**Kick-off: SMT pick-and-place machine**

Contract electronics assemblers with mixed, medium-size batches need a machine that puts surface-mount parts on circuit boards. It stands in a line, between a paste printer and an oven conveyor. We plan 300 machines a year.

**Work**
- At least 15,000 chips an hour, over both sides of the machine, each within 0.05 mm.
- Parts from 1.6 x 0.8 mm chips to packages 35 mm square, 10 mm high and 20 g.
- Boards from 60 x 50 to 400 x 400 mm, 0.5 to 4 mm thick.
- With boards up to 220 mm wide, placing goes on while the next board comes in.
- Room for 100 tape feeders. Customers own them: 24 V, for 8 mm tape, 13 mm wide, with a 5 mm tongue under the foot and two 4 mm pins 30 and 90 mm above it. The pick point is 145 mm above the foot.

**The line**
- Each neighbour has one conveyor, 900 mm above the floor, give or take 20 mm. Its fixed edge runs 200 mm in front of our machine's centre line.
- Neighbours stand close at both ends.

**Site**
- Within 2.0 m along the line, 2.4 m front to back and 2.2 m high, with everything that stands out.
- At most 2,200 kg with feeders. It must stand on a factory floor without anchor bolts.
- Three-phase 400 V, 5,000 W at most, and dry air at 0.5 MPa.
- Clean indoor air, two shifts a day.

**People**
- Operators work at the front and at the back. Each side needs its own controls and emergency stop.
- Nobody may reach the moving axes. Opening a guard for access to the work area must take power off the drives.
- Feeders are changed from outside, with the guards shut.

Processes, suppliers and the whole internal layout are open.

---

**The time for one part**

At 15,000 parts an hour, one part may take 0.24 s. I budget a head's trip between feeders and board at 0.32 s each way: 300 mm at 12 m/s² takes 2√(0.3/12). Picking costs about 0.07 s a part when several are taken at once. Placing costs 0.26 s: 0.10 for the stroke down and up, 0.13 for a 50 mm step, 0.03 to settle.

With ten spindles a part takes 0.64/10 + 0.07 + 0.26 = 0.39 s, or 9,100 an hour. One head is therefore too slow, and two give about 18,000. With five spindles each, two heads would give 15,700, which leaves no margin. I choose two gantries with ten spindles each. The rear half is the front half turned about the centre line, so most pieces serve twice.

**Two gantries on one pair of tracks**

A 25 mm ball screw some 1.3 m long whirls near 3,500 rpm. With a 20 mm lead that is 1.2 m/s, and each gantry would need its own screws. Linear motors let both gantries share two magnet tracks and two size 25 rails, 1,070 mm apart. A gantry weighs about 54 kg with its head. Its two motors give 900 N rated, so 17 m/s², and 1,800 N peak. Optical scales beside the rails read Y at both ends of the beam.

The beam is a 6063 extrusion, 100 x 110 mm, with two closed cells. At peak acceleration a 12 kg head pushes 400 N at mid-span. With I = 5.0 million mm⁴ the beam gives 0.03 mm from that load, and nearly as much from its own 18 kg. Whether it recovers in the 0.03 s for settling is to be tested.

**A screw across the beam**

Across the beam the free screw length is only 0.84 m. A 20 mm screw would whirl near 6,650 rpm, too close to the 6,000 rpm that 2 m/s needs. A 25 mm screw reaches more than 8,000. The price is inertia: screw, coupling and rotor act like 44 kg beside the 12 kg head. The 750 W servo gives 2.4 N m x 2π/0.02 m x 0.9 = 680 N, hence 12 m/s². That is the figure in the budget. A linear motor would be quicker, but puts its coil on the head and its magnet pull on the small rails.

**Ten spindles at the feeders' pitch**

Feeders 13 mm wide sit at 15 mm pitch, and so do the spindles, so neighbours can pick together. Bearings of 12 mm then leave 3 mm walls. The head body is an A356 sand casting with 1.5° draft; all ten seats are bored from below in one set-up. From solid, a 9 kg block would shrink to about 2 kg.

Each spindle has its own 8 N linear motor with 52 mm of stroke; a pick uses 46. A spring holds it up without power: 1.05 N at the top, against 0.85 N for about 66 g of spindle and a 20 g part. At the bottom it pushes 4.5 N, within the motor's rating. One small servo turns two spindles through a belt, so the two parts of a pair are corrected one after the other.

The large nozzle has a 4 mm bore. At 0.8 bar of vacuum it holds 0.08 x 12.6 = 1.0 N. With friction of 0.4, a 20 g part stays put up to (1.0 − 0.2) x 0.4/0.02 = 16 m/s², so heavy parts travel below peak acceleration.

**Looking at parts on the way**

Stopping over a fixed camera for each part would add about a second per trip. Instead a mirror prism slides under the nozzles and five cameras on the head each see two parts. Their 20.5 mm field, less the 15 mm pitch, leaves 5.5 mm for each part. Wider parts go to an upward camera beside each lane, with a 42 mm field. A large part rides with its spindle 1 mm low, to clear its neighbours' nozzles.

**Boards that cross over**

One lane would stop placing at every board change. Two lanes, each up to 251 mm wide, let one fill while the other is worked. The moving rails can also open either lane to 461 mm. Shuttles at both ends carry boards between the lanes and the neighbours' conveyors. Their rails are 444 mm long and each has its own motor, which sets both position and width. An air cylinder lifts pins under the board and presses it against steel lips.

**A base that keeps its shape**

Plasma-cut S235 plates, 20 and 25 mm thick, are welded and stress-relieved. Only then are the seats of deck and Y beams milled. Covers are mostly 2 mm steel, laser-cut and bent, which suits 300 a year without tooling; the hoods have 5 mm acrylic panes. Carriages, housings and conveyor rails are milled from 6061.

Both gantries at peak push 3,600 N. Against 17.7 kN of weight without feeders, the feet need friction of 0.20, which steel on dry concrete gives.

**When control fails**

Two gantries that meet head-on, each at 2 m/s, carry 216 J together, and the motors at peak add 45 J over the 25 mm stroke. Two absorbers share it: 131 J each, of 136, if it splits evenly. With both heads toward the same end one gets some 14 J more. That is too much, so larger absorbers are needed. The heads stay 4 mm apart. In X, 112 J of head and screw plus 36 J of drive meet a 157 J bumper. That is 6% to spare on estimated masses, so a crash test must prove it.

Each hood has a coded switch. It and the emergency stops drop two contactors in series, which feed the drives. With one alone, the drives would stay live if its contacts weld. Each has a mirror contact, through which the safety relay checks both before each restart.

**Cables, assembly, service**

Fourteen cables and hoses reach each gantry through an energy chain; six go on to the head in a flat loop. Electrics go into the base first, then deck, conveyors, feeder bases, tracks, gantries with their heads, then the covers, and last the feeders. Heads are built on a bench and dowelled on. The hoods open 55° for daily work; side panels unscrew.

**Check against the brief**

- Rate: about 18,000 an hour by budget; to be tested, like wear over two shifts a day. The gantries need 433 mm between centres to stay off their absorbers. One head therefore waits when both want to place within 133 mm of each other, front to back, which costs pace when they share a board.
- 0.05 mm: to be tested. X has no scale of its own. A screw 5 K warmer than the beam wants to grow 0.06 mm between its two fixed ends, which also loads the bearings. The mark cameras must correct the drift.
- Parts: nozzles and cameras suit the range, but 8 mm tape carries only the small ones. Larger packages need wider feeders across several slots; to be tested. The finest tip is 0.75 mm across, right for 0.8 mm chips but wider than the next size down.
- Boards: met, except for thin, wide ones. The stage holds 457 mm of length, the lane 461 mm of width, and there is 5 mm under the lips. Boards much wider than 250 mm need both support tables to press them up. A bare board 400 mm wide sags about 3.5 mm between the rails if it is 1 mm thick, but 14 mm if it is 0.5 mm thick. The slits in the side panels leave 4 mm below it, so thinner boards of that width miss the brief. They would need a carrier, which the buyer must be asked about.
- Loading while placing: met, up to 250 mm wide.
- Feeders: met, 120 places. Grooves and pin bores match the customers' feeders; where latches and plugs sit must be asked. All ten spindles reach only the middle 42 slots of each side; the outermost slot is left to one spindle.
- Conveyor height: met, −35 to +32 mm. Fixed edge: met, as the shuttles' front rails travel from 269 mm in front of the centre line to 228 behind.
- Size: met, 1.76 x 2.10 x 2.00 m. The consoles stand 165 mm past the body's ends, so a neighbour deeper than 1,740 mm would foul them. The buyer must give us the depths; a deeper one means moving the consoles in.
- Mass: met by estimate, 1,909 kg with 80 feeders and 1,961 kg with 120.
- Standing without anchors: met by calculation on a dry floor; on an oily one it is to be tested.
- Power: the transformer is rated at 5 kVA; the draw at full pace is to be tested. Air: met; at 0.5 MPa a lift cylinder gives 245 N for a 3 kg table.
- Guarding: missed. Opening a hood cuts the drives' power, but whether the axes stop before a hand arrives has to be worked out. At the feeders reach is barred only where feeders or dummies fill the slots; two empty neighbours let a hand in. Above them a 16 mm slit stays open, and the head's camera plugs come within about 110 mm of it. That is too near, so the guard's flaps must run the full width. Over the dummies, which end 50 mm short of the flaps' tips, the gap under a flap is about 35 mm, so longer dummies are needed too. At the end of a line a board opening stands bare, and an oven conveyor hides little of it either, so both are slits of 770 x 20 mm, which pass no hand. A 4 mm board with 10 mm parts has 2 mm to spare above and 4 mm below, so parts on its underside must be lower than 4 mm. Behind such a slit ISO 13857 wants 120 mm to any danger. The heads stay over 200 mm away, but the gantries' coils are less than 100 mm away, up the 25 mm gap between side panel and Y beam; a strip welded to the panel closes it. Fingers can still touch the shuttles' rails and belts, which push with 47 N at most; whether they can pinch is to be tested. The hood switch sits at 7 mm and closes within 8, so hoods need careful setting.
- Controls and emergency stops on both sides: met, a console with a stop button on each.
- Feeder change with hoods shut: met, one feeder at a time; a wider gap would let a hand in. Each slot therefore needs a switch, pressed by feeder or dummy, that cuts the drives' power once two neighbouring slots are empty. Its wiring to the safety relay has to be worked out, and pulling two neighbours, a wide feeder or a dummy will stop the machine.

The model below still lacks the slot switches, the larger absorbers, the full-width flaps and the longer dummies. I won't release it until they are in.

design.py (build123d, millimetres) builds the pieces and their assembly, and ends with product, the parts list, where each made piece names the folder of its shop programs. Its other words: bodies: what moves as one, the first standing still; joins: how the copies of a body hold; joints: a tree, each at 0 in the pose drawn; stops: copies that meet at the end of a range; loops: pins that close a linkage; couples: gears, screws, belts and cables; followers: pushed along until they touch; springs: their two ends; cables: drawn only; order: each copy with the way it comes from, and how far; show: about six seconds of the product at work; yearly: how many are made in a year; spec: the ratings, loads, sizes and flows of such a product; drives: what moves each axis; tools: tool points with their payload. Part 1 of 6:

FILE: design.py
"""Twin-gantry chip mounter with 2 x 10 spindles. The rear half is the front half turned about the centre line."""

from collections import defaultdict, namedtuple
from math import acos, asin, atan2, cos, degrees, dist, pi, radians, sin, sqrt, tan

from build123d import *


Taps = namedtuple("Taps", "d points axis start end pitch", defaults=[None])
CENTRE = [(0, 0)]
SIDES = (-1, 1)


def both(points):
    """The points and their mirror images, left and right."""
    return [(side * u, v) for u, v in points for side in SIDES]


def row(count, pitch, middle=0):
    return [middle + pitch * (k - (count - 1) / 2) for k in range(count)]


def grid(wide, high, middles=CENTRE):
    """The corners of a rectangle about each middle."""
    return [(u + du, v + dv) for u, v in middles for du in row(2, wide) for dv in row(2, high)]


def pair(du, dv, middles=CENTRE):
    """Two opposite points about each middle."""
    return [(u + side * du, v + side * dv) for u, v in middles for side in SIDES]


def ring(count, radius, first=0):
    return [(radius * cos(a), radius * sin(a)) for a in (radians(first + 360 * k / count) for k in range(count))]


def halves(points):
    """Points of the front half in plan, and their twins in the rear half."""
    return [(side * x, side * y) for side in (1, -1) for x, y in points]


# ISO metric screws
PITCH = {2: 0.4, 3: 0.5, 4: 0.7, 5: 0.8, 6: 1, 8: 1.25, 10: 1.5}
CLEAR = {2: 2.4, 3: 3.4, 4: 4.5, 5: 5.5, 6: 6.6, 8: 9, 10: 11}
SINK = {2: 4.3, 3: 6.5, 4: 8, 5: 10, 6: 11, 8: 15, 10: 18}
CAP_HEAD = {2: 3.8, 3: 5.5, 4: 7, 5: 8.5, 6: 10, 8: 13, 10: 16}
BUTTON_HEAD = {3: 5.7, 4: 7.6, 5: 9.5, 6: 10.5, 10: 17.5}
KEY = {2: 1.5, 3: 2.5, 4: 3, 5: 4, 6: 5, 8: 6, 10: 8}
LEAD_IN, PLAY = 0.5, 0.05
SHOULDER_D, SHOULDER_HOLE, SHOULDER_SHORT = 8, 8.2, 5

# Body
HALF_LENGTH, HALF_DEPTH, ROOF = 715, 870, 1485
BAY, RECESS, SKIRT, CROWN = 500, 590, 115, 90
COLUMN = HALF_LENGTH - BAY
COLUMN_SEAM, PANEL_SEAM, PANEL_TOP, PANEL_END, ROOF_SEAM, MID_ROOF = 750, 668, 1438, 800, 330, 200
SHEET, GAP, FLANGE = 2, 2, 20
BOARD_GATE = (-385, 385, 896, 916)  # passes a 4 mm board with 10 mm parts, but no hand
SLIT_GUARD_HALF, SLIT_GUARD_Z = 500, (935, 957)
VENT_Z, VENT_GROUPS, VENT_SLOT, VENT_PITCH, VENT_ROWS = 1100, row(3, 470), (30, 8), (52, 15), (5, 6, 5, 6, 5)

# Feet
FOOT_X, FOOT_Y, PAD_D, PAD_H = 600, 700, 120, 26
STUD_D, STUD_PITCH, STUD_TOP, STUD_SPIGOT, FOOT_HEX, HEX_H = 27, 2, 175, 20, 41, 22
LOCK_D, LOCK_H, LOCK_SCREWS, PAD_FLOOR, PAD_SEAT = 80, 30, ring(4, 33, 45), 9, 8
STUD_RELIEF, STUD_TAP = (24, 5), Taps(8, CENTRE, "Z", 1 - PAD_SEAT, 15)

# Welded base
SOLE_Z, SOLE, SOLE_END, SOLE_LEDGE = 118, 25, 790, 470
FLOOR = SOLE_Z + SOLE
STUD_THREAD = Taps(STUD_D, CENTRE, "Z", HEX_H + STUD_RELIEF[1], STUD_TOP - PAD_H, STUD_PITCH)
LOCK_NUT_THREAD, SOLE_THREADS = Taps(STUD_D, CENTRE, "Z", 0, -LOCK_H, STUD_PITCH), Taps(STUD_D, pair(0, FOOT_Y, [(FOOT_X, 0)]), "Z", 0, SOLE, STUD_PITCH)
WALL, WALL_END, WALL_TOP, WALL_NOTCH = 20, 760, 947, 390
INNER_WALL, OUTER_WALL = BAY + SHEET, 668
OUTER_FACE = OUTER_WALL + WALL
WALL_WINDOWS, WALL_WINDOW = [(y, 420) for y in row(3, 380)], (300, 370)
CROSS_Y = RECESS - SHEET
CROSS_WINDOWS, CROSS_WINDOW = both([(245, 500)]), (390, 280)
DECK_Z, DECK, DECK_PLATE = 735, 24.7, 25
EDGE_STOCK = 2  # the base is stress-relieved, then the seats of the deck and the Y beams are milled in one set-up
DECK_BOLTS = [-470, -160, 160, 470]
DECK_CABLE_HOLES, DECK_CABLE_D = both([(120, -315)]), 44
DECK_LEAD_HOLES, DECK_LEAD_D = [(-464, -240), (-286, -240), (-336, 240), (-400, 0)], 16
FLOOR_BEAM_Y, FLOOR_BEAM = 200, (50, 25)
TUBE, TUBE_WALL, TUBE_R, LIGHT_TUBE = (25, 40), 3, 4, (2, 3)
POST_Y, POST_TOP, SIDE_RAILS_Z, RAIL_SCREW_Y = 685, 1480, (630, 1035, 1423), 230
BOW, BOW_Y = 40, 176
BOW_Z = ROOF - SHEET - BOW
LUG, LUG_Z, LUG_Y = (20, 100), 738, 720
NOTCH_Z = DECK_Z - 5

# Protective bonding: each strap has a stud of its own at both ends
EARTH_LUG, EARTH_STUD_H = 8, 12
COLUMN_STUD_X, COLUMN_STUDS_Z, DOOR_STUD, WALL_STUD_Y, PANEL_STUD_RISE = 140, (640, 830), (-172, 260), 70, 75
WALL_STUDS_Z = {"Lower side panel": 200, "Upper side panel": 700}
BAY_STUD, CROSS_STUD_X, HOOD_STUD_X, TRAY_STUD = (400, 435), 335, 400, (-430, -470)

# Cover screws
FACE_SCREW_X, FACE_SCREWS_Z = 698, (701, 776)
CHEEK_SCREW_Y, CHEEK_SCREWS_Z, BAND_SCREW_Z = 680, (200, 680, 800, 925), 1460
LOWER_POST_Z, UPPER_POST_Z = (154, 630), (697, 1035, 1400)
PANEL_PILLARS = both([(RAIL_SCREW_Y, LOWER_POST_Z[0])])
LOWER_PANEL_SCREWS = both([(y, z) for y in (POST_Y, RAIL_SCREW_Y) for z in LOWER_POST_Z])
UPPER_PANEL_SCREWS = both([(POST_Y, z) for z in UPPER_POST_Z] + [(RAIL_SCREW_Y, z) for z in SIDE_RAILS_Z[1:]])
MID_ROOF_SCREWS_X, SIDE_ROOF_SCREWS_X = (-450, 0, 450), (540, 660)

# Bay panel and its air outlets
BAY_SCREWS = both([(393, 181), (470, 680)])
OUTLET_X, OUTLET_W, OUTLET_Z, OUTLET_DEEP, OUTLET_SLOPE, OUTLET_SHEET, OUTLET_LIP = 228, 132, (348, 530), 14, 10, 1.5, 12
OUTLET_SCREWS = both([(78, 378), (78, 504)])
FAN, FAN_Z, FAN_DEEP = 120, 440, 25
FAN_TAPS = Taps(4, pair(52.5, 52.5), "Y", 0, 10)
DOCK_Z, DOCK_WINDOW, DOCK_SCREWS, DOCK_SEAT = 317, (120, 62), pair(35, 0), 6

# Columns: x from the bay's side, y from the front face
COLUMN_MID = COLUMN / 2
RETURN, INNER_LEG, UPPER_LEG = HALF_DEPTH - PANEL_END - GAP, HALF_DEPTH - RECESS, 190
COLUMN_TOP = HALF_DEPTH - ROOF_SEAM - GAP
DOOR, DOOR_AXIS, DOOR_SWING = (-199, -22, 218, 594), (-197, -2.5), 110
DOOR_WINDOW, GAUGE_AT, AIR_SWITCH_AT, PULL_AT = (-176, -48, 495, 566), (-82, 530), (-143, 530), (-69, 407)
PULL_SCREWS, AIR_FACE, CATCH_Z = pair(19, 0), 28, 450
CATCH_TAPS = Taps(3, pair(0, 10, [(14, 0)]), "X", 0, -8)
REGULATOR_TAPS = Taps(4, pair(0, 34), "Y", 0, 10)
GAUGE_STEM = Taps(10, CENTRE, "Y", SHEET, 10, 1)
AIR_SWITCH_TAPS = Taps(3, pair(10, 10), "Y", 0, -8)
NICHE, NICHE_Z, NICHE_DEEP = (121, 157), 470, 24
ISOLATOR_Z, ISOLATOR_BODY, ISOLATOR_SCREWS, KEY_Z = 493, 44, pair(27.5, 27.5), 415
INLET_AT = (COLUMN_MID, 220)
PANEL_HOLE, PANEL_THREAD = 22.5, Taps(22, CENTRE, "Y", 0, 16, 1)  # IEC 60947-5-1 mounting hole
BUTTON_PLATE, BUTTON_PLATE_Z, STOP_Z = (113, 166), 1279, 1321
BUTTONS = [(x, z) for z in (1262, 1229) for x in row(3, 35, COLUMN_MID)]
PORT_AT, PORT_PLATE, PORT_BODY, PORT_SCREWS = (104, 1000), (89, 50), (60, 34), pair(38, 0)
SPARE_HOLES = pair(38, 0, [(COLUMN_MID, 877)])
SHELF_X, SHELF_Z, SHELF_LOW, SHELF_REACH = (8, 212), 1045, 962, 140
SHELF_SCREWS = grid(160, 27, [(110, 1005)])
SHELF_SLOT, SHELF_SLOTS_Y = (26, 5), (-37, -118)
KEY_TRAY, KEY_TRAY_H, KEY_TRAY_AT = (300, 180), 21, (150, -92)
MOUSE_TRAY, MOUSE_TRAY_H, MOUSE_TRAY_AT, MOUSE_Z = (175, 150), 14, (292, -105), 949
HANGER_X, HANGER_Y, HANGER_W, HANGER_TAB = 259, -40, 46, 24
MONITOR, SCREEN, MONITOR_AT = (354, 277), (319, 241), (179, -5, 1550)
VESA = Taps(4, grid(75, 75), "Y", 0, -9)  # VESA 75
ARM_Y, ARM_FOOT, ARM_PLATE, ARM_TUBE, ARM_RISE = 125, (64, 90), 4, (40, 30), 31
ARM_SCREWS = grid(50, 76)
LAMP_AT, LAMP_TOP, LAMP_LENS = (95, 115), 1750, 40
TOWER_AT, TOWER_D, TOWER_STEPS, TOWER_SCREWS = (BAY + COLUMN_MID, 100), 56, (1740, 1818, 1863, 1907, 1951, 1995), ring(3, 27)

# Hood: y and z from its hinge
HINGE_Y, HINGE_Z, HOOD_LIFT = -216, 1468, 55
HOOD_HALF, PANE, HOOD_TOP, HOOD_FRONT, HOOD_BACK = 496, 5, 15, -614, 8
PANE_LOW, STRIP, APRON_LOW, HOOD_CHEEK = -446, (19, 4), (-559, -500), 4
STRIP_SCREWS = [(x, PANE_LOW + STRIP[0] / 2) for x in row(5, 230)]
HOOD_BAR, HOOD_BAR_Y, HOOD_BAR_SCREWS = 25, -33, row(4, 300)
GRIP, GRIP_SCREWS = (90, 28), pair(52, 0)
HINGE_PLATE, HINGE_PLATE_X = 6, HOOD_HALF + 0.5
STRUT_X, STRUT_FOOT, STRUT_HEAD, STRUT_TUBE = 482, (-100, -45), (-384, -13), 175
STAY_R, STAY_ANGLE, STAY_SLOT, STRUT_SPARE = 40, 225, 9, 5
STAY_PIN = ring(1, STAY_R, STAY_ANGLE)
REST_Y, REST_Z, REST_H, REST_SCREWS = -738, 1023, 23, pair(8, 0)
GUARD_Y, GUARD_TOP, GUARD_EDGE, GUARD_LOW = (-700, -668), 975, 946, 919
GUARD_LEG, APRON_LIP, APRON_LIP_HALF = (452, 740), -488, 484
SWITCH_X, SWITCH, SWITCH_GAP, SWITCH_SCREWS = 400, (60, 24, 13), 7, pair(21, 0)
SWITCH_Y, SWITCH_LEAD = sum(GUARD_Y) / 2 - 2, (-772, 990)
ACTUATOR_Y = SWITCH_Y - SWITCH[1] - SWITCH_GAP - HINGE_Y
FLAP_X, FLAP_W, FLAP_TIP, FLAP_SCREWS = 263, 286, -760, pair(110, 0, [(0, 956)])

# Y axis: z from the rail pad
PAD_Z, Y_SHOULDER, Y_BOLTS = 985, 2, (-730, -580, -430, 430, 580, 730)
Y_DOWELS, Y_DOWEL_D, Y_DOWEL_DEEP = row(2, 1010), 8, 16
Y_RAIL_X, SCALE_X, MAGNET_X = 535, 575, 630
Guide = namedtuple("Guide", "width high screw sink block_w block_l total pattern")
Y_GUIDE, X_GUIDE = Guide(23, 22, 6, 9, 48, 83, 40, 35), Guide(15, 15, 4, 5.3, 34, 56.6, 28, 26)  # ISO 12090 sizes 25 and 15
Y_RAIL_L, Y_RAIL_SCREWS, Y_BLOCKS = 1480, row(13, 120), row(2, 190)
MAGNET_L, MAGNET_H, MOTOR_W, AIR_GAP = 352, 12, 80, 1
MAGNET_PLATES, MAGNET_SCREWS = row(4, MAGNET_L), grid(68, 240)
COIL_TAPS = Taps(5, [(x, y) for x in row(2, 50) for y in row(3, 100)], "Z", 0, -9)
READ_TAPS = Taps(3, pair(0, 12), "Z", 0, -9)
CARRIAGE_X, CARRIAGE_HALF, CARRIAGE = (505, 684), 140, 20
BUFFER_D, BUFFER_H, BUFFER_STUD = 20, 10, Taps(6, CENTRE, "Z", 0, -8)
ABSORBER_X, ABSORBER_Z, ABSORBER_STROKE, ABSORBER_THREAD = 653, 20, 25, Taps(25, CENTRE, "Z", 0, -100, 1.5)
ABSORBER_BLOCK, ABSORBER_BLOCK_Y, ABSORBER_SCREWS, ABSORBER_NUT = (60, 30, 40), 115, pair(21, 0), 8
OUTER_REACH, INNER_REACH = CARRIAGE_HALF + 1, 204  # the absorbers' faces; the head reaches 202
STOP_BLOCK, STOP_SCREWS, STOP_SEAT = (60, 40, 90), pair(13, 0), 40
STOP_Y, GANTRY_Y = STOP_BLOCK[1] / 2 - WALL_END, -540
Y_HOME = STOP_Y + STOP_BLOCK[1] / 2 + OUTER_REACH
Y_RANGE = (Y_HOME - GANTRY_Y, -Y_HOME - 2 * INNER_REACH - GANTRY_Y)
GANTRY_Z = PAD_Z + Y_GUIDE.total + CARRIAGE
DUCT_Z, DUCT_X, DUCT_Y, DUCT_SCREWS = 1300, 546, (-640, 360), (-560, -300, 0, 300)
LANE_X, LANE_PITCH, LANES = 567, 7, 14
CHAIN_X, CHAIN_END, CHAIN_WINDOW, CHAIN_R, CHAIN_SCREWS = LANE_X + LANE_PITCH * (LANES - 1) / 2, (124, 50, 22), (102, 12), 55, pair(56.5, 0)
CHAIN_FIXED_Y, CHAIN_MOVING_Y, CHAIN_LOW = -125, 85, DUCT_Z + SHEET
CHAIN_HIGH = CHAIN_LOW + 2 * CHAIN_R - GANTRY_Z
MAST_X, MAST, MAST_FOOT, MAST_SCREWS = 541, 3, (516, -20, 40), [(526, -10), (526, 30)]

# X axis: y from the middle of the carriages, z from their top
BEAM_HALF, BEAM_BACK, BEAM_FACE, BEAM_H, CHANNEL_Y, CHANNEL_H = 548, -55, 45, 110, 8, 58
BEAM_CELLS, BEAM_CELL, BEAM_CELL_R = [(-38, 55), (-10, 55)], (22, 66), 5
BEAM_BOLTS, BEAM_DOWELS = grid(23, 50, [(526.5, 0)]), pair(0, 38, [(526.5, 0)])
X_RAILS_Z, X_RAIL_L, X_RAIL_SCREWS, X_BLOCKS = (13, 97), 970, row(16, 60), row(2, 100)
LEDGE, LEDGE_Z = 2, X_RAILS_Z[0] - X_GUIDE.width / 2
HEAD_X, X_TRAVEL = -110, 382
BUMPER, BUMPER_AT, BUMPER_STUD = (43, 38), (90, 24), Taps(8, CENTRE, "Z", 0, -12)  # beyond the travel it gives 18 more
BUMPER_BLOCK, BUMPER_BLOCK_X, BUMPER_SCREWS = (28, 56, 45), 532, pair(0, 18)
X_LIMIT, FLAG, FLAG_Z, FLAG_GAP, FLAG_SCREWS = 378, (60, 40, 26), 119, 1, pair(20, 0, [(0, 136)])
LIMIT_AT, LIMIT_SCREWS, LIMIT_EAR = (X_LIMIT + FLAG[0] / 2, 39), [(12, 0), (25, 0)], 4
SCREW_Y, SCREW_Z, SCREW_D, SCREW_LEAD, JOURNAL_D, DRIVE_END_D = 40, 55, 25, 20, 15, 12
NUT_D, NUT_BOX, NUT_SCREWS, NUT_BOX_SCREWS = 40, (50, 48), grid(44, 25.5), grid(30, 38)  # DIN 69051 flange
HOUSING_X, HOUSING_L, HOUSING_H, HOUSING_FOOT, HOUSING_SOLE = 506, 28, 48, 61, 12
HOUSING_SCREWS, RETAINER_SCREWS, RETAINER = grid(16, 36, [(-46, 0)]), grid(38, 36), 4
BIG_BEARING, SCREW_NECK_D = (15, 21, 32, 9), 20  # a pair of 7002 at each end
LOCK_THREAD = Taps(JOURNAL_D, CENTRE, "X", HOUSING_X, HOUSING_X + 9, 1)
COUPLING_X, COUPLING_D, COUPLING_HUB, MOTOR_PLATE, MOTOR_PLATE_FRONT = (516, 548), 40, 13, 12, 82
Key = namedtuple("Key", "wide long x floor")
SCREW_KEY, SERVO_KEY = Key(4, 10, 523, -3.5), Key(6, 14, 541, -6)  # DIN 6885
MOTOR_PLATE_SCREWS = grid(28, 88, [(-26, 55)])
SERVO, SERVO_PILOT, SERVO_SCREWS, SERVO_SHAFT = 80, 70, ring(4, 45, 45), (19, 28)  # 80 mm servo flange
CLIPS_X, CLIP_Y, CLIP, CLIP_SCREWS = (-100, 140, 380), -1, (66, 7.2), pair(0, 41)
LOOP_Y, LOOP_GLAND, LOOP_SLOT, LOOP_SCREWS = -10.5, (68, 20, 8), (50, 7), pair(29.5, 0)

# Head: from the middle of the spindle row, on the underside of the body
HEAD_Y, HEAD_Z, HEAD_HALF, HEAD_TOP = 150, -54, 98, 215
SPINDLES, R_MOTORS, R_MOTOR_Y, Z_STROKE = row(10, 15), row(5, 30), -30.7, 52  # the motors stand where a belt of 55 teeth is taut
HEAD_PLATE, HEAD_WALL, HEAD_BLOCK, HEAD_NOSE, DRAFT = 10, 12, 35, 12, 1.5
PLATE_BACK = BEAM_FACE + X_GUIDE.total - HEAD_Y
BODY_BACK = PLATE_BACK + HEAD_PLATE
BODY_FACE = BODY_BACK + HEAD_WALL
BODY_WINDOWS, BODY_WINDOW = both([(38, 82)]), (60, 54)
BODY_SCREWS, BODY_DOWELS, STATOR_SCREWS_Z = grid(176, 120, [(0, 132)]), both([(88, 115)]), (145, 205)
SMALL_BEARING, SEAT_LIP, LIP_D, SPACER_BORE, INNER_SPACER_BORE = (8, 9.6, 12, 3.5), 1, 10.6, 10.2, 8.1  # MR128
KEEPER, KEEPER_SCREWS = 1.5, [(x, -12) for x in row(4, 30)]
SPLINE_D, SPLINE_BORE, SPLINE_Z, SLEEVE_Z = 4, 2, (-13, 107), (-3, 47)
SLEEVE_THREAD = Taps(8, CENTRE, "Z", 37, 45, 0.5)
R_BELT_Z, R_BELT, R_PULLEYS, R_RATIO = 38.5, (5, 0.8), (5.9, 12.2), 2
R_MOTOR_D, R_MOTOR_SEAT, R_WASHER, R_MOTOR_TAPS = 20, 29, 0.3, Taps(2, pair(7, 0), "Z", 0, -5)
HOLDER_D, HOLDER_LOW, NOZZLE_TIP, NOZZLE_SHANK, NOZZLE_DISC = 9, -29, -40, (4.8, 8), 9.8
DISC_Z = (HOLDER_LOW - 4, HOLDER_LOW - 3)  # the changer's shutter slides in between the disc and the holder
SWIVEL_Z, STATOR_Z, ROD_D, SPRING_L = SLEEVE_Z[1] + Z_STROKE, (130, 220), 5, 88
ROD_FOOT, SPRING_D, SPRING_WIRE, SPRING_COILS, SPRING_FREE = 126, 8, 0.6, 48, 104
STATOR_TAPS = Taps(3, [(0, z) for z in STATOR_SCREWS_Z], "Y", BODY_FACE, BODY_FACE + 9)
MARK_X, CAMERA_D, MARK_SCREW_Z = 86, 14, 17
MANIFOLD_Y, MANIFOLD, MANIFOLD_Z, MANIFOLD_HALF, PILLARS = 10, (16, 50), 152, 88, both([(82, 135)])
PILLAR_L = MANIFOLD_Y - BODY_FACE
GALLERY_Z, BLOW_Z, GALLERY_D, VALVE_SCREWS_Z, VALVE_Z, VALVE_DEEP = 149, 168, 5, (139, 159), (134, 174), 24
OPTICS_HALF, OPTICS_Y, OPTICS_Z, LENS_Z, LENS_SCREW_Y = 78, (-115, -50), (-69, -40), -59, -105
OPTICS_BOLTS = [(x, PLATE_BACK + HEAD_PLATE / 2) for x in row(4, 30)]
LIGHT_BOARD, LIGHT_HOLE, LIGHT_SCREWS, WASHER = (150, 27), 12, both([(45, -47)]), 0.5
MIRROR, MIRROR_Y, MIRROR_STROKE = 14, -30, 30
SLIDE_Y, SLIDE_Z, SLIDE_H, SLIDE_L, SLIDE_SCREWS = -93, -54, 8, 22, [(-75, 0), (-58, 0)]
SLIDE_TAPS = Taps(2, pair(6, 0, [(SLIDE_Y, 0)]), "X", SLIDE_H, SLIDE_H - 2.5)
THIN, HOOD_SCREWS, CAMERA_BACK = 1.5, both([(45, -92)]), -190
PLUG_SCREWS, CAMERA_PLUGS, BOX_PLUGS = pair(16.5, 0), both([(38, -56)]), [(-25, 230), (-25, 250)]
BOX_HALF, BOX_BACK, BOX_TOP = 90, -200, 320
BOX_BOLTS = [(x, PLATE_BACK + HEAD_PLATE / 2) for x in row(3, 60)]
BOX_SCREWS = [(y, HEAD_TOP + 13) for y in (-180, -90)]
DRIVE_AT, DRIVE_SCREWS, HEAD_BOARD_AT = (0, -168), pair(74, 0), (0, -111)
VALVE_BOARD, BOARD_SCREWS, BOARD_THICK, BOARD_SPACER = (100, 56), grid(90, 46), 1.6, 8
SOCKETS, SOCKETS_Y = row(10, 7.6), 23

# Conveyor: z from the belts, y from a rail's inner face
TRANSPORT, LANE_Y, LANE_GAP, LANE_LEAST, RAIL = 900, 269, 251, 41, 8
RAIL_TOP, BRIDGE_Z, BRIDGE_HALF, LEG_LOW, LIP, LIP_W = 5, -38, 175, -155, 2, 11.5
DECK_LEVEL, WIDTH_RANGE = DECK_Z - TRANSPORT, LANE_GAP - LANE_LEAST
WORK_ENDS, SHUTTLE_ENDS, SHUTTLE_X = (-260, 260), (-308, 136), -400
IDLER_IN, IDLER_Z, IDLER_D, HEX_IN, HEX_Z, HEX_AF, HEX_PULLEY_D, HEX_RING_D = 10, -9, 16, 16, -34, 8, 20, 19
EDGE_BELT, BELT_OFF, RUNNER = (4, 1), 0.5, (8, 4)
STEPPER, STEPPER_L, STEPPER_IN, STEPPER_Z, STEPPER_PILOT = 42, 40, 22, -140, 22  # NEMA 17
STEPPER_TAPS = Taps(3, grid(31, 31), "Z", 0, -4.5)
PULLEY_D, PULLEY_MID, PULLEY_TURN, DRIVE_BELT = 18.3, 11.5, 60, (6, 1.5)
BELT_PITCH, BELT_TOOTH, TRAVEL_BELT, TAKE_UP = 3, (1.9, 1.25), 1245, 1  # HTD 3M
GUIDE_D, GUIDE_Z, WORK_GUIDES, SHUTTLE_GUIDES = 20, -85, row(2, 410), row(2, 140)
BUSH_D, BUSH_L, BUSH_FLANGE, BUSH_SCREWS, COLLAR_L = 32, 42, 8, pair(21.5, 0), 15  # LMF20
HUB_CLOCK = -120
LEAD_D, LEAD_L, LEAD, LEAD_NUT_D, LEAD_NUT_SCREWS = 8, 492, 2, 10.2, pair(8, 0)
LANE_BUFFERS, RAIL_FEET = both([(205, -38)]), both([(195, 0)])
SENSOR_AT, SENSOR_THREAD = (120, -19), Taps(8, CENTRE, "Z", 0, -8, 1)
STOPPER_X, STOPPER_Z, STOPPER_STROKE, STOPPER_ROD_Y, STOPPER_TIP = 200, -58, 7.5, 14, 55
STOPPER_SCREWS = pair(7.5, 0)
END_PLATE_Y, END_PLATE_X, END_PLATE_TOP, END_FEET = 318, (-100, 136), -20, [(-80, 0), (70, 0)]
SPINE_X, SPINE_H, SPINE_WHEELS, SPINE_SCREWS_Z = 44, 44, (TRAVEL_BELT - PULLEY_TURN) / 4, row(2, 20, STEPPER_Z)
SHUTTLE_LOW, CLAMP_X, CLAMP_W, CLAMP_SCREWS = -115, 22, 20, pair(5, 0, [(0, -107)])
SHUTTLE_TRAVEL = 2 * LANE_Y - LANE_LEAST
CHANGER_AT, CHANGER, CHANGER_SCREWS = (-70, 10), (200, 40, 20), pair(92, 0, [(0, -13)])
CHANGER_ROWS, CHANGER_SEAT = (-11, -29), 1.5
CHANGER_POCKETS = [(x, y) for x in SPINDLES for y in CHANGER_ROWS]
SHUTTER_PINS, SHUTTER_TAB, SHUTTER_ROD_Z = both([(82, -20)]), 112, -20
REJECT_AT, REJECT, REJECT_SCREWS = (165, -22), (56, 40, 24), pair(14, 0, [(0, 15)])
STAGE_CAMERA, STAGE_CAMERA_AT, STAGE_CAMERA_SCREWS = (54, 105), (-205, -5), pair(21, 0, [(0, -20)])
WORK_BOARD, WORK_BOARD_X = (300, 250, 1.6), -90
BOARD_RUN, BOARD_RISE = STOPPER_X - 3 - WORK_BOARD_X - WORK_BOARD[0] / 2, RAIL_TOP - WORK_BOARD[2]

# Support table: from the middle of its lane, on the deck
TABLE_Y, TABLE, TABLE_STROKE, LIFT_BODY, LIFT_TOP = -143, (340, 220, 5), 25, 63, 75
LIFT_TAPS, LIFT_PLATE_TAPS = Taps(6, pair(17, 14), "Z", 0, 12), Taps(5, pair(17, 12), "Z", LIFT_TOP, LIFT_BODY + 2)
LINK, LINK_X, LINK_ARM, LINK_PIVOT, LINK_FEET = 3, 153, 60, (-58, 45), both([(110, -58)])
LINK_STEP, LINK_DROP = LINK + 1.5, TABLE_STROKE / 2
SUPPORT_PINS, TABLE_TOP = grid(200, 140), LIFT_TOP + LINK + TABLE[2]
PIN_H = BOARD_RISE - DECK_LEVEL - TABLE_STROKE - TABLE_TOP  # set so that the full stroke holds the board under the lips

# Feeder base: y from the locating wall, z from the bed
FEEDER_Y, BED_Z, BED, BED_HALF, BED_DEEP = -370, 760, 25, 475, 250
SLOTS, GROOVE, FEEDER_WALL, FEEDER_WALL_H = row(60, 15), (5, 4), 15, 130
FEEDER_PINS_Z, FEEDER_PIN, FEEDER_W, FEEDER_TOP, PICK_Y = (30, 90), 4, 13, 145, -20
BED_BOLTS, BED_DOWELS = grid(926, 160, [(0, -110)]), both([(463, -110)])
WALL_BOLTS = [(x, -14) for x in row(5, 210)]
SOCKET_STRIP, STRIP_BOLTS = (12, 20), [(x, -14) for x in row(3, 420)]
REAR_FEEDERS, DUMMY_SLOTS = SLOTS[12:32], 4
REAR_DUMMIES = [(x + SLOTS[k + DUMMY_SLOTS - 1]) / 2 for k, x in enumerate(SLOTS) if k % DUMMY_SLOTS == 0 and x not in REAR_FEEDERS]

# Electrics on their tray: middle, then width, depth and height
TRAY, TRAY_HALF, TRAY_SCREWS = 3, (500, 560), grid(972, 900)
UNITS = {
    "Transformer": ([(-240, 0)], (300, 220, 280)),
    "Breaker": ([(400, -470)], (54, 90, 80)),
    "Branch breakers": ([(-280, 215)], (160, 70, 80)),
    "Fuse rail": ([(-115, -305)], (90, 90, 60)),
    "Mains filter": ([(260, -470)], (150, 90, 80)),
    "Contactor": ([(110, -470), (110, -300)], (55, 90, 100)),  # in series: if one welds, the other still opens
    "Safety relay": ([(20, -470)], (45, 100, 115)),
    "Terminal rail": ([(-220, -470)], (300, 50, 50)),
    "Logic supply": ([(-380, -305)], (85, 125, 125)),
    "Motor supply": ([(-240, -305)], (110, 125, 125)),
    "Servo amplifier": ([(x, -40) for x in row(6, 68, 240)], (55, 170, 180)),
    "Stepper rack": ([(280, -300)], (240, 120, 160)),
    "Computer": ([(240, 380)], (340, 220, 300)),
    "Vacuum pump": ([(-280, 400)], (280, 170, 200)),
    "Valve island": ([(-40, 400)], (90, 120, 60)),
}
UNIT_EAR, BASE_BOARD_AT = 14, (0, -300)


# ---------------------------------------------------------------- sketches and features

PLANES = {"X": Plane.YZ, "Y": Plane.XZ, "Z": Plane.XY}


def point(axis, level, u=0, v=0):
    """Across X a sketch is drawn in (y, z), across Y in (x, z), across Z in (x, y)."""
    return {"X": (level, u, v), "Y": (u, level, v), "Z": (u, v, level)}[axis]


def discs(d, points=CENTRE):
    with BuildSketch() as sketch:
        with Locations(*points):
            Circle(d / 2)
    return sketch.sketch


def rects(wide, high, points=CENTRE, r=0):
    with BuildSketch() as sketch:
        with Locations(*points):
            RectangleRounded(wide, high, r) if r else Rectangle(wide, high)
    return sketch.sketch


def span(u0, u1, v0, v1, r=0):
    return rects(abs(u1 - u0), abs(v1 - v0), [((u0 + u1) / 2, (v0 + v1) / 2)], r)


def slots(long, wide, points=CENTRE, angle=0):
    with BuildSketch() as sketch:
        with Locations(*points):
            SlotOverall(long, wide, rotation=angle)
    return sketch.sketch


def hexagon(across):
    with BuildSketch() as sketch:
        RegularPolygon(across / 2, 6, major_radius=False)
    return sketch.sketch


def outline(corners):
    """A polygon; a third number rounds that corner."""
    with BuildSketch() as sketch:
        Polygon(*[corner[:2] for corner in corners], align=None)
        for u, v, r in (corner for corner in corners if len(corner) == 3):
            fillet(sketch.vertices().sort_by_distance((u, v, 0))[0], r)
    return sketch.sketch


def folded(corners, t):
    """Section of bent sheet that lies to the left of the line; the inside radius is t, or a corner's third number."""
    ways = [atan2(b[1] - a[1], b[0] - a[0]) for a, b in zip(corners, corners[1:])]
    near, far = [], []
    for corner, before, after in zip(corners, ways[:1] + ways, ways + ways[-1:]):
        bend = (after - before + pi) % (2 * pi) - pi
        r = corner[2] if len(corner) == 3 else t
        radii = [(), ()] if not bend else [(r + t,), (r,)] if bend > 0 else [(r,), (r + t,)]
        reach, way = t / cos(bend / 2), before + bend / 2
        near.append((*corner[:2], *radii[0]))
        far.append((corner[0] - reach * sin(way), corner[1] + reach * cos(way), *radii[1]))
    return outline(near + far[::-1])


def belt(wheels, t):
    """A belt round wheels (u, v, d), listed anticlockwise."""
    with BuildSketch() as sketch:
        for grow, mode in ((t, Mode.ADD), (0, Mode.SUBTRACT)):
            ahead = wheels[1:] + wheels[:1]
            normals = [degrees(atan2(b[1] - a[1], b[0] - a[0]) - acos((a[2] - b[2]) / 2 / dist(a[:2], b[:2]))) for a, b in zip(wheels, ahead)]
            with BuildLine():
                arcs = [CenterArc((u, v), d / 2 + grow, normals[k - 1], (normals[k] - normals[k - 1]) % 360) for k, (u, v, d) in enumerate(wheels)]
                for k, arc in enumerate(arcs):
                    Line(arcs[k - 1] @ 1, arc @ 0)
            make_face(mode=mode)
    return sketch.sketch


def pad(sketch, axis, start, end, mode=Mode.ADD):
    """Extrudes a sketch along an axis."""
    plane = Plane(point(axis, start), PLANES[axis].x_dir, PLANES[axis].z_dir)
    extrude(plane * sketch, abs(end - start), dir=Vector(point(axis, end - start)).normalized(), mode=mode)


def cut(sketch, axis, start, end):
    pad(sketch, axis, start, end, Mode.SUBTRACT)


def turn(profile, axis="Z", points=CENTRE, mode=Mode.ADD):
    """Revolves a profile of (radius, level) about an axis through each point."""
    for u, v in points:
        plane = Plane(point(axis, 0, u, v), PLANES[axis].x_dir, PLANES[axis].x_dir.cross(Vector(point(axis, 1))))
        revolve(plane * outline(profile), Axis(plane.origin, point(axis, 1)), mode=mode)


def tap(taps):
    """Tapped holes, at the major diameter."""
    cut(discs(taps.d, taps.points), taps.axis, taps.start, taps.end)


def counterbore(size, points, axis, mouth, end, deep=None):
    """Holes for cap screws whose heads lie below the face at mouth."""
    cut(discs(CLEAR[size], points), axis, mouth, end)
    cut(discs(SINK[size], points), axis, mouth, mouth + (deep or size + 0.5) * (1 if end > mouth else -1))


def seat(d, points, axis, mouth, floor):
    """Bores of H7 with a lead-in."""
    inward = LEAD_IN if floor > mouth else -LEAD_IN
    turn([(0, mouth), (d / 2 + LEAD_IN, mouth), (d / 2, mouth + inward), (d / 2, floor), (0, floor)], axis, points, Mode.SUBTRACT)


def drill_point(d, points, floor):
    """The cone under a hole that is drilled from above."""
    turn([(0, floor), (d / 2, floor), (0, floor - 0.3 * d)], "Z", points, Mode.SUBTRACT)


def tube(wide, high, axis, start, end, wall=TUBE_WALL, r=TUBE_R):
    pad(rects(wide, high, r=r), axis, start, end)
    cut(rects(wide - 2 * wall, high - 2 * wall, r=r - wall), axis, start, end)


def tray(wide, deep, high, t, axis="Z"):
    """A floor with four flanges and open corners; across Y they point to the front."""
    def channel(size, way):
        return [(-size / 2, way * high), (-size / 2, 0), (size / 2, 0), (size / 2, way * high)][::way]
    flat_w, flat_d = wide / 2 - 2.5 * t, deep / 2 - 2.5 * t
    if axis == "Z":
        pad(folded(channel(wide, 1), t), "Y", -flat_d, flat_d)
        pad(folded(channel(deep, 1), t), "X", -flat_w, flat_w)
    else:
        pad(folded(channel(wide, -1), t), "Z", -flat_d, flat_d)
        pad(folded([(v, u) for u, v in channel(deep, -1)][::-1], t), "X", -flat_w, flat_w)


# ---------------------------------------------------------------- feet and base

def make_foot_pad():
    r = PAD_D / 2
    with BuildPart() as part:
        turn([(0, 0), (r - 1, 0), (r, 1), (r, 10, 3), (r - 10, 17), (22, PAD_H), (0, PAD_H)])
        seat(STUD_SPIGOT, CENTRE, "Z", PAD_H, PAD_H - PAD_SEAT)
        counterbore(8, CENTRE, "Z", 0, PAD_H, PAD_FLOOR)
    return part.part


def make_foot_stud():
    r, spigot, top = STUD_D / 2, STUD_SPIGOT / 2 - PLAY, STUD_TOP - PAD_H
    low, neck, root = STUD_TAP.start, STUD_RELIEF[0] / 2, HEX_H + STUD_RELIEF[1]
    with BuildPart() as part:
        turn([(0, low), (spigot - LEAD_IN, low), (spigot, low + LEAD_IN), (spigot, 0), (neck, 0), (neck, root), (r, root), (r, top - 1.5), (r - 1.5, top), (0, top)])
        pad(hexagon(FOOT_HEX), "Z", 0, HEX_H)
        tap(STUD_TAP)
    return part.part


def make_foot_lock_nut():
    r, bore = LOCK_D / 2, STUD_D / 2
    with BuildPart() as part:
        turn([(bore, 0), (r, 0), (r, -7), (26, -LOCK_H / 2), (bore, -LOCK_H / 2)])
        pad(hexagon(FOOT_HEX), "Z", -LOCK_H / 2, -LOCK_H)
        tap(LOCK_NUT_THREAD)
        tap(Taps(5, LOCK_SCREWS, "Z", 0, -LOCK_H / 2))  # screws that jack against the sole lock the thread
    return part.part


def make_sole_plate():
    inner, outer = INNER_WALL + 1, HALF_LENGTH - SHEET - 1
    half = [(outer, SOLE_END), (inner, SOLE_END), (inner, CROSS_Y - 2), (SOLE_LEDGE, CROSS_Y - 2)]
    with BuildPart() as part:
        pad(outline(half + [(x, -y) for x, y in half[::-1]]), "Z", 0, SOLE)
        tap(SOLE_THREADS)
        tap(Taps(5, [p for p in TRAY_SCREWS if p[0] > 0], "Z", SOLE, SOLE - 14))
    return part.part


def side_wall_plate(stock=0):
    half = [(WALL_END, FLOOR), (WALL_END, WALL_TOP + stock), (WALL_NOTCH, WALL_TOP + stock), (WALL_NOTCH, NOTCH_Z, 30)]
    pad(outline(half + [(-y, *rest) for y, *rest in half[::-1]]), "X", 0, WALL)
    cut(rects(*WALL_WINDOW, WALL_WINDOWS, r=50), "X", 0, WALL)


def make_side_wall():
    """Notched for the conveyor; its two horns carry a Y beam."""
    dowels, floor = [(WALL / 2, y) for y in Y_DOWELS], WALL_TOP - Y_DOWEL_DEEP - 2
    with BuildPart() as part:
        side_wall_plate()
        tap(Taps(5, both([(CHEEK_SCREW_Y, z) for z in CHEEK_SCREWS_Z]) + PANEL_PILLARS, "X", 0, WALL))
        tap(Taps(8, [(WALL / 2, y) for y in Y_BOLTS], "Z", WALL_TOP, WALL_TOP - 22))
        seat(Y_DOWEL_D, dowels, "Z", WALL_TOP, floor)
        drill_point(Y_DOWEL_D, dowels, floor)
    return part.part


def cross_wall_plate(stock=0):
    pad(span(-INNER_WALL, INNER_WALL, FLOOR, DECK_Z - DECK + stock), "Y", 0, WALL)
    cut(rects(*CROSS_WINDOW, CROSS_WINDOWS, r=30), "Y", 0, WALL)


def make_cross_wall():
    top = DECK_Z - DECK
    with BuildPart() as part:
        cross_wall_plate()
        tap(Taps(6, BAY_SCREWS + [(x + u, DOCK_Z) for x in row(2, 2 * OUTLET_X) for u, _ in DOCK_SCREWS], "Y", 0, WALL))
        tap(Taps(10, [(x, WALL / 2) for x in DECK_BOLTS], "Z", top, top - 22))
    return part.part


def make_floor_beam():
    with BuildPart() as part:
        tube(*FLOOR_BEAM, "X", -SOLE_LEDGE, SOLE_LEDGE)
    return part.part


def make_cover_post():
    with BuildPart() as part:
        tube(*TUBE, "Z", FLOOR, POST_TOP)
        tap(Taps(5, [(0, z) for z in (*LOWER_POST_Z, *UPPER_POST_Z, BAND_SCREW_Z)], "X", 0, TUBE[0]))
    return part.part


def make_cover_rail():
    half = POST_Y - TUBE[1] / 2
    with BuildPart() as part:
        tube(*TUBE, "Y", -half, half)
        tap(Taps(5, both([(RAIL_SCREW_Y, 0)]), "X", 0, TUBE[0]))
        tap(Taps(5, [(y, 0) for y in DUCT_SCREWS], "X", 0, -TUBE[0]))
        tap(Taps(6, pair(0, BOW_Y), "Z", 0, TUBE[1]))
    return part.part


def make_cover_lug():
    with BuildPart() as part:
        pad(rects(*LUG), "Y", 0, HALF_DEPTH - SHEET - LUG_Y)
        for end, way in ((0, 1), (HALF_DEPTH - SHEET - LUG_Y, -1)):
            tap(Taps(10, [(0, z - LUG_Z) for z in FACE_SCREWS_Z], "Y", end, end + way * 22))
    return part.part


def make_roof_bow():
    ends = both([(OUTER_FACE + TUBE[0] / 2, 0)])
    with BuildPart() as part:
        tube(BOW, BOW, "X", 2 * SHEET - HALF_LENGTH, HALF_LENGTH - 2 * SHEET)
        cut(discs(CLEAR[6], ends), "Z", 0, -BOW)
        cut(discs(12, ends), "Z", 0, BOW)  # lets the screw and its driver through
        tap(Taps(5, [(x, 0) for x in MID_ROOF_SCREWS_X] + both([(x, 0) for x in SIDE_ROOF_SCREWS_X]), "Z", 0, BOW))
    return part.part


def make_deck():
    rail_feet = [(x, -LANE_Y - RAIL / 2) for x, _ in RAIL_FEET]
    end_feet = [(SHUTTLE_X + x, side * (END_PLATE_Y + RAIL / 2)) for x, _ in END_FEET for side in SIDES]
    with BuildPart() as part:
        pad(rects(2 * INNER_WALL - 3, 2 * CROSS_Y - 1), "Z", 0, -DECK)
        cut(discs(DECK_CABLE_D, halves(DECK_CABLE_HOLES)), "Z", 0, -DECK)
        cut(discs(DECK_LEAD_D, halves(DECK_LEAD_HOLES)), "Z", 0, -DECK)
        counterbore(10, halves([(x, WALL / 2 - CROSS_Y) for x in DECK_BOLTS]), "Z", 0, -DECK)
        cut(discs(CLEAR[5], halves(rail_feet + end_feet)), "Z", 0, -DECK)
        cut(discs(CLEAR[6], halves([(x, TABLE_Y + y) for x, y in LIFT_TAPS.points])), "Z", 0, -DECK)
        tap(Taps(5, halves([(x, TABLE_Y + y) for x, y in LINK_FEET]), "Z", 0, -14))
        tap(Taps(8, halves([(x, FEEDER_Y + y) for x, y in BED_BOLTS]), "Z", 0, -DECK))
        seat(6, halves([(x, FEEDER_Y + y) for x, y in BED_DOWELS]), "Z", 0, -12)
    return part.part


def unit_screws(name):
    """Cabinet units have an ear at the front and one at the back."""
    return pair(0, UNITS[name][1][1] / 2 + UNIT_EAR / 2)


def make_electrics_tray():
    x, y = TRAY_HALF
    with BuildPart() as part:
        pad(folded([(-y, 30), (-y, 0), (y, 0), (y, 30)], TRAY), "X", -x, x)
        cut(discs(CLEAR[5], TRAY_SCREWS), "Z", 0, TRAY)
        tap(Taps(5, [(x + u, y + v) for name, (places, _) in UNITS.items() for x, y in places for u, v in unit_screws(name)], "Z", 0, TRAY))
        tap(Taps(3, [(BASE_BOARD_AT[0] + u, BASE_BOARD_AT[1] + v) for u, v in BOARD_SCREWS], "Z", 0, TRAY))
    return part.part


def make_cable_duct():
    """The trough in which a gantry's energy chain lies down."""
    with BuildPart() as part:
        pad(folded([(DUCT_X, DUCT_Z + FLANGE), (DUCT_X, DUCT_Z), (OUTER_FACE, DUCT_Z), (OUTER_FACE, BOW_Z - 5)], SHEET), "Y", *DUCT_Y)
        cut(discs(CLEAR[5], [(y, SIDE_RAILS_Z[2]) for y in DUCT_SCREWS]), "X", OUTER_FACE - SHEET, OUTER_FACE)
        tap(Taps(4, [(CHAIN_X + u, CHAIN_FIXED_Y) for u, _ in CHAIN_SCREWS], "Z", DUCT_Z, CHAIN_LOW))
    return part.part


# ---------------------------------------------------------------- covers

def side_panel(low, high, flange_low, screws):
    pad(span(GAP - PANEL_END + 2 * SHEET, PANEL_END - GAP - 2 * SHEET, low, high), "X", -SHEET, 0)
    pad(folded([(-FLANGE, GAP - PANEL_END), (0, GAP - PANEL_END), (0, PANEL_END - GAP), (-FLANGE, PANEL_END - GAP)], SHEET), "Z", flange_low, high)
    cut(discs(CLEAR[5], screws), "X", -SHEET, 0)


def make_lower_side_panel():
    with BuildPart() as part:
        side_panel(SKIRT, PANEL_SEAM - GAP / 2, SKIRT, LOWER_PANEL_SCREWS)
    return part.part


def make_slit_guard():
    """Closes the gap between panel and Y beam, in which fingers could climb from the board slit to the gantry."""
    low, high = SLIT_GUARD_Z
    with BuildPart() as part:
        pad(folded([(-SHEET, low), (-SHEET, high), (OUTER_FACE + GAP - HALF_LENGTH, high)], SHEET), "Y", -SLIT_GUARD_HALF, SLIT_GUARD_HALF)
    return part.part


def make_upper_side_panel():
    vents = [(y, z) for group in VENT_GROUPS for count, z in zip(VENT_ROWS, row(len(VENT_ROWS), VENT_PITCH[1], VENT_Z)) for y in row(count, VENT_PITCH[0], group)]
    with BuildPart() as part:
        side_panel(PANEL_SEAM + GAP / 2, PANEL_TOP - GAP, LUG_Z + LUG[1] / 2 + 10, UPPER_PANEL_SCREWS)
        for side in SIDES:  # beside the cover lugs the edge runs on flat
            pad(span(side * (PANEL_END - GAP - 2 * SHEET), side * (PANEL_END - GAP), PANEL_SEAM + GAP / 2, LUG_Z + LUG[1] / 2 + 7), "X", -SHEET, 0)
        cut(span(*BOARD_GATE, r=5), "X", -SHEET, 0)
        cut(slots(*VENT_SLOT, vents), "X", -SHEET, 0)
    return part.part


def side_roof():
    pad(folded([(HALF_LENGTH, PANEL_TOP + GAP - ROOF), (HALF_LENGTH, 0), (BAY, 0)], SHEET), "Y", -ROOF_SEAM, ROOF_SEAM)
    cut(discs(CLEAR[5], pair(0, BOW_Y, [(x, 0) for x in SIDE_ROOF_SCREWS_X])), "Z", 0, -SHEET)


def make_side_roof():
    with BuildPart() as part:
        side_roof()
    return part.part


def make_tower_roof():
    with BuildPart() as part:
        side_roof()
        cut(discs(16, [TOWER_AT]), "Z", 0, -SHEET)
        tap(Taps(4, [(TOWER_AT[0] + x, TOWER_AT[1] + y) for x, y in TOWER_SCREWS], "Z", 0, -SHEET))
    return part.part


def make_middle_roof():
    with BuildPart() as part:
        pad(rects(2 * (BAY - GAP), 2 * MID_ROOF, r=2), "Z", 0, -SHEET)
        cut(discs(CLEAR[5], pair(0, BOW_Y, [(x, 0) for x in MID_ROOF_SCREWS_X])), "Z", 0, -SHEET)
    return part.part


def make_bay_panel():
    outlets = row(2, 2 * OUTLET_X)
    with BuildPart() as part:
        pad(span(GAP - BAY, BAY - GAP, SKIRT, DECK_Z - 8, r=2), "Y", 0, SHEET)
        cut(rects(*DOCK_WINDOW, [(x, DOCK_Z) for x in outlets], r=2), "Y", 0, SHEET)
        cut(slots(FAN - 30, 8, [(x, z) for x in outlets for z in row(7, 13, FAN_Z)]), "Y", 0, SHEET)
        cut(discs(CLEAR[4], [(x + u, FAN_Z + v) for x in outlets for u, v in FAN_TAPS.points]), "Y", 0, SHEET)
        cut(discs(CLEAR[6], BAY_SCREWS), "Y", 0, SHEET)
        tap(Taps(4, [(x + u, z) for x in outlets for u, z in OUTLET_SCREWS], "Y", 0, SHEET))
    return part.part


def make_outlet_cover():
    """A wedge, open below, over a fan's outlet."""
    half, t, (low, high) = OUTLET_W / 2, OUTLET_SHEET, OUTLET_Z
    lean = radians(OUTLET_SLOPE)
    with BuildPart() as part:
        top = Plane((0, -OUTLET_DEEP, high), (1, 0, 0), (0, sin(lean), cos(lean)))
        extrude(top * folded([(-half, 60), (-half, 0), (half, 0), (half, 60)], t), (high - low - OUTLET_LIP) / cos(lean), dir=-top.z_dir)
        extrude(top * span(-DOCK_WINDOW[0] / 2, DOCK_WINDOW[0] / 2, 0, t), (high - low) / cos(lean), dir=-top.z_dir)
        cut(span(-2 * t - 1, 100, low - 50, high + 50), "X", -half, half)
        for x, z in OUTLET_SCREWS:
            side = 1 if x > 0 else -1
            tab = [(side * (half - t), -3 * t - 1), (side * (half - t), 0), (x + side * 7, 0)][::-side]
            pad(folded(tab, t), "Z", z - 8, z + 8)
        cut(discs(CLEAR[4], OUTLET_SCREWS), "Y", 0, -t)
    return part.part


def lower_column(side):
    corners = [(0, INNER_LEG), (0, 0), (side * COLUMN, 0), (side * COLUMN, RETURN)][::side]
    pad(folded(corners, SHEET), "Z", SKIRT, COLUMN_SEAM - GAP / 2)
    cut(discs(CLEAR[10], [(side * (FACE_SCREW_X - BAY), FACE_SCREWS_Z[0])]), "Y", 0, SHEET)
    cut(discs(CLEAR[5], [(HALF_DEPTH - CHEEK_SCREW_Y, z) for z in CHEEK_SCREWS_Z[:2]]), "X", 0, side * SHEET)


def make_air_column():
    with BuildPart() as part:
        lower_column(-1)
        cut(span(*DOOR), "Y", 0, SHEET)
        cut(discs(CLEAR[3], [(y + SHEET, CATCH_Z + z) for y, z in CATCH_TAPS.points]), "X", 0, -SHEET)
    return part.part


def make_isolator_column():
    with BuildPart() as part:
        lower_column(1)
        cut(rects(*NICHE, [(COLUMN_MID, NICHE_Z)], r=3), "Y", 0, SHEET)
    return part.part


def make_plain_column():
    with BuildPart() as part:
        lower_column(-1)
    return part.part


def make_inlet_column():
    with BuildPart() as part:
        lower_column(1)
        cut(discs(PANEL_HOLE, pair(30, 0, [INLET_AT])), "Y", 0, SHEET)  # mains and air
    return part.part


def upper_column(side):
    pad(folded([(COLUMN_TOP, ROOF), (0, ROOF, CROWN - SHEET), (0, COLUMN_SEAM + GAP / 2)], SHEET), "X", 0, side * COLUMN)
    cut(discs(CLEAR[10], [(side * (FACE_SCREW_X - BAY), FACE_SCREWS_Z[1])]), "Y", 0, SHEET)


def make_upper_column():
    with BuildPart() as part:
        upper_column(-1)
    return part.part


def make_console_column():
    arm = (MONITOR_AT[0], ARM_Y)
    with BuildPart() as part:
        upper_column(1)
        cut(discs(PANEL_HOLE, BUTTONS + [(COLUMN_MID, STOP_Z)]), "Y", 0, SHEET)
        cut(rects(PORT_BODY[0] + 1, PORT_BODY[1] + 1, [PORT_AT], r=1), "Y", 0, SHEET)
        tap(Taps(4, SHELF_SCREWS + SPARE_HOLES + [(PORT_AT[0] + u, PORT_AT[1]) for u, _ in PORT_SCREWS], "Y", 0, SHEET))
        tap(Taps(4, [(arm[0] + u, arm[1] + 15 + v) for u, v in ARM_SCREWS], "Z", ROOF, ROOF - SHEET))
        cut(discs(PANEL_HOLE, [LAMP_AT, arm]), "Z", ROOF, ROOF - SHEET)
    return part.part


def column_cheek(inside):
    """Follows the column's front and roof, then the given inner edge downward."""
    low, top = COLUMN_SEAM + GAP / 2, ROOF - SHEET
    pad(outline([(SHEET, low), (SHEET, top, CROWN - SHEET), (COLUMN_TOP, top), *inside, (inside[-1][0], low)]), "X", 0, SHEET)


def make_outer_cheek():
    with BuildPart() as part:
        column_cheek([(COLUMN_TOP, PANEL_TOP + GAP), (RETURN, PANEL_TOP + GAP, 5)])
        cut(discs(CLEAR[5], [(HALF_DEPTH - POST_Y, BAND_SCREW_Z)]), "X", 0, SHEET)
    return part.part


def make_inner_cheek():
    with BuildPart() as part:
        column_cheek([(COLUMN_TOP, PANEL_TOP), (UPPER_LEG, PANEL_TOP, 40), (UPPER_LEG, PAD_Z + 25), (INNER_LEG, PAD_Z - 10)])
        cut(discs(CLEAR[5], [(HALF_DEPTH - CHEEK_SCREW_Y, z) for z in CHEEK_SCREWS_Z[2:]]), "X", 0, SHEET)
        tap(Taps(4, [(HALF_DEPTH + REST_Y + u, REST_Z - REST_H / 2) for u, _ in REST_SCREWS], "X", 0, SHEET))
        cut(discs(7, [(HALF_DEPTH + SWITCH_LEAD[0], SWITCH_LEAD[1])]), "X", 0, SHEET)  # for the hood switch's lead
    return part.part

def make_air_door():
    left, right, low, high = DOOR
    with BuildPart() as part:
        pad(span(left + 2 * GAP, right - GAP, low + GAP, high - GAP, r=2), "Y", 0, SHEET)
        cut(span(*DOOR_WINDOW, r=3), "Y", 0, SHEET)
        cut(rects(29, 23, [PULL_AT], r=1), "Y", 0, SHEET)
        cut(discs(4, [(right - 8, PULL_AT[1])]), "Y", 0, SHEET)
        tap(Taps(3, [(PULL_AT[0] + u, PULL_AT[1]) for u, _ in PULL_SCREWS], "Y", 0, SHEET))
    return part.part


def make_air_bracket():
    with BuildPart() as part:
        pad(folded([(-182, AIR_FACE), (-SHEET, AIR_FACE), (-SHEET, AIR_FACE + 45)], SHEET), "Z", GAUGE_AT[1] - 55, GAUGE_AT[1] + 55)
        cut(discs(CLEAR[10], [GAUGE_AT]), "Y", AIR_FACE, AIR_FACE + SHEET)
        cut(discs(CLEAR[4], [(GAUGE_AT[0], GAUGE_AT[1] + v) for _, v in REGULATOR_TAPS.points]), "Y", AIR_FACE, AIR_FACE + SHEET)
        cut(discs(CLEAR[3], [(AIR_SWITCH_AT[0] + u, AIR_SWITCH_AT[1] + v) for u, v in AIR_SWITCH_TAPS.points]), "Y", AIR_FACE, AIR_FACE + SHEET)
        cut(discs(12, [AIR_SWITCH_AT]), "Y", AIR_FACE, AIR_FACE + SHEET)
    return part.part


def make_isolator_niche():
    with BuildPart() as part:
        tray(NICHE[0] + 2 * SHEET, NICHE[1] + 2 * SHEET, NICHE_DEEP, SHEET, "Y")
        cut(rects(ISOLATOR_BODY + 1, ISOLATOR_BODY + 1, [(0, ISOLATOR_Z - NICHE_Z)], r=3), "Y", 0, -SHEET)
        cut(discs(PANEL_HOLE, [(0, KEY_Z - NICHE_Z)]), "Y", 0, -SHEET)
        tap(Taps(4, [(u, v + ISOLATOR_Z - NICHE_Z) for u, v in ISOLATOR_SCREWS], "Y", 0, -SHEET))
    return part.part


def make_guard_bar():
    """Closes the bay above and beside the feeders; the hood's lip comes up to it."""
    (front, back), edge = GUARD_Y, BAY - 2.5 * SHEET
    with BuildPart() as part:
        pad(folded([(back, GUARD_TOP), (front, GUARD_TOP), (front, GUARD_EDGE)], SHEET), "X", -edge, edge)
        pad(folded([(BAY, GUARD_LOW - 6), (BAY, GUARD_TOP), (-BAY, GUARD_TOP), (-BAY, GUARD_LOW - 6)], SHEET), "Y", front + 2.5 * SHEET, back)
        pad(rects(2 * FLAP_X - FLAP_W - 2 * GAP, GUARD_EDGE - GUARD_LOW, [(0, (GUARD_EDGE + GUARD_LOW) / 2)]), "Y", front, front + SHEET)
        (leg, low), flap = GUARD_LEG, FLAP_X + FLAP_W / 2 + GAP
        for side in SIDES:
            pad(outline([(side * x, z) for x, z in ((flap, GUARD_EDGE), (flap, GUARD_LOW), (leg, GUARD_LOW), (leg, low), (edge, low), (edge, GUARD_EDGE))][::side]), "Y", front, front + SHEET)
        tap(Taps(4, [(SWITCH_X + u, SWITCH_Y) for u, _ in SWITCH_SCREWS], "Z", GUARD_TOP, GUARD_TOP - SHEET))
        cut(discs(CLEAR[4], both([(FLAP_X + u, z) for u, z in FLAP_SCREWS])), "Y", front, front + SHEET)
        cut(discs(CLEAR[5], [(-CHEEK_SCREW_Y, CHEEK_SCREWS_Z[3])]), "X", -BAY, BAY)
    return part.part


def make_guard_flap():
    face = GUARD_Y[0] + SHEET
    with BuildPart() as part:
        pad(folded([(face, GUARD_TOP - 9), (face, GUARD_EDGE - 3), (FLAP_TIP, GUARD_LOW + SHEET)], SHEET), "X", -FLAP_W / 2, FLAP_W / 2)
        tap(Taps(4, FLAP_SCREWS, "Y", face, face + SHEET))
    return part.part


# ---------------------------------------------------------------- hoods

APRON_KNEE = (HOOD_FRONT + PANE, PANE_LOW - 4)
APRON_SLOPE = degrees(atan2(APRON_LOW[0] - APRON_KNEE[0], APRON_KNEE[1] - APRON_LOW[1]))
GRIP_PLACE = Pos(0, *APRON_LOW) * Rot(APRON_SLOPE, 0, 0) * Pos(0, 0, 24)


def make_hood_pane():
    with BuildPart() as part:
        pad(folded([(HOOD_BACK, HOOD_TOP), (HOOD_FRONT, HOOD_TOP, CROWN - PANE), (HOOD_FRONT, PANE_LOW)], PANE), "X", -HOOD_HALF, HOOD_HALF)
        cut(discs(6, STRIP_SCREWS), "Y", HOOD_FRONT, HOOD_FRONT + PANE)
        cut(discs(6, [(x, HOOD_BAR_Y) for x in HOOD_BAR_SCREWS]), "Z", HOOD_TOP, HOOD_TOP - PANE)
    return part.part


def make_hood_cheek():
    """A pin of the hinge plate runs in its curved slot, and ends the lift before the gas spring does."""
    top, front, rest = HOOD_TOP - PANE, HOOD_FRONT + PANE, REST_Z - HINGE_Z
    back, spare = REST_Y - HINGE_Y + 15, degrees((STAY_SLOT - SHOULDER_D) / 2 / STAY_R)
    with BuildSketch() as slot:
        with BuildLine(mode=Mode.PRIVATE):
            arc = CenterArc((0, 0), STAY_R, STAY_ANGLE - 3, HOOD_LIFT + 3 - spare)
        SlotArc(arc, STAY_SLOT)
    with BuildPart() as part:
        pad(outline([(0, top), (front, top, CROWN - PANE), (front, PANE_LOW + 28), (front + SHEET, PANE_LOW + 28), (front + SHEET, rest), (back, rest), (back, rest + 25),
                     (front + 45, rest + 90), (front + 45, -30, 45), (-56, -30, 5), (-32, -54, 20), (24, -54, 12), (top, 0)]), "X", 0, HOOD_CHEEK)
        pad(discs(2 * top), "X", 0, HOOD_CHEEK)
        cut(discs(SHOULDER_HOLE), "X", 0, HOOD_CHEEK)
        cut(slot.sketch, "X", 0, HOOD_CHEEK)
        tap(Taps(6, [STRUT_HEAD], "X", 0, HOOD_CHEEK))
    return part.part
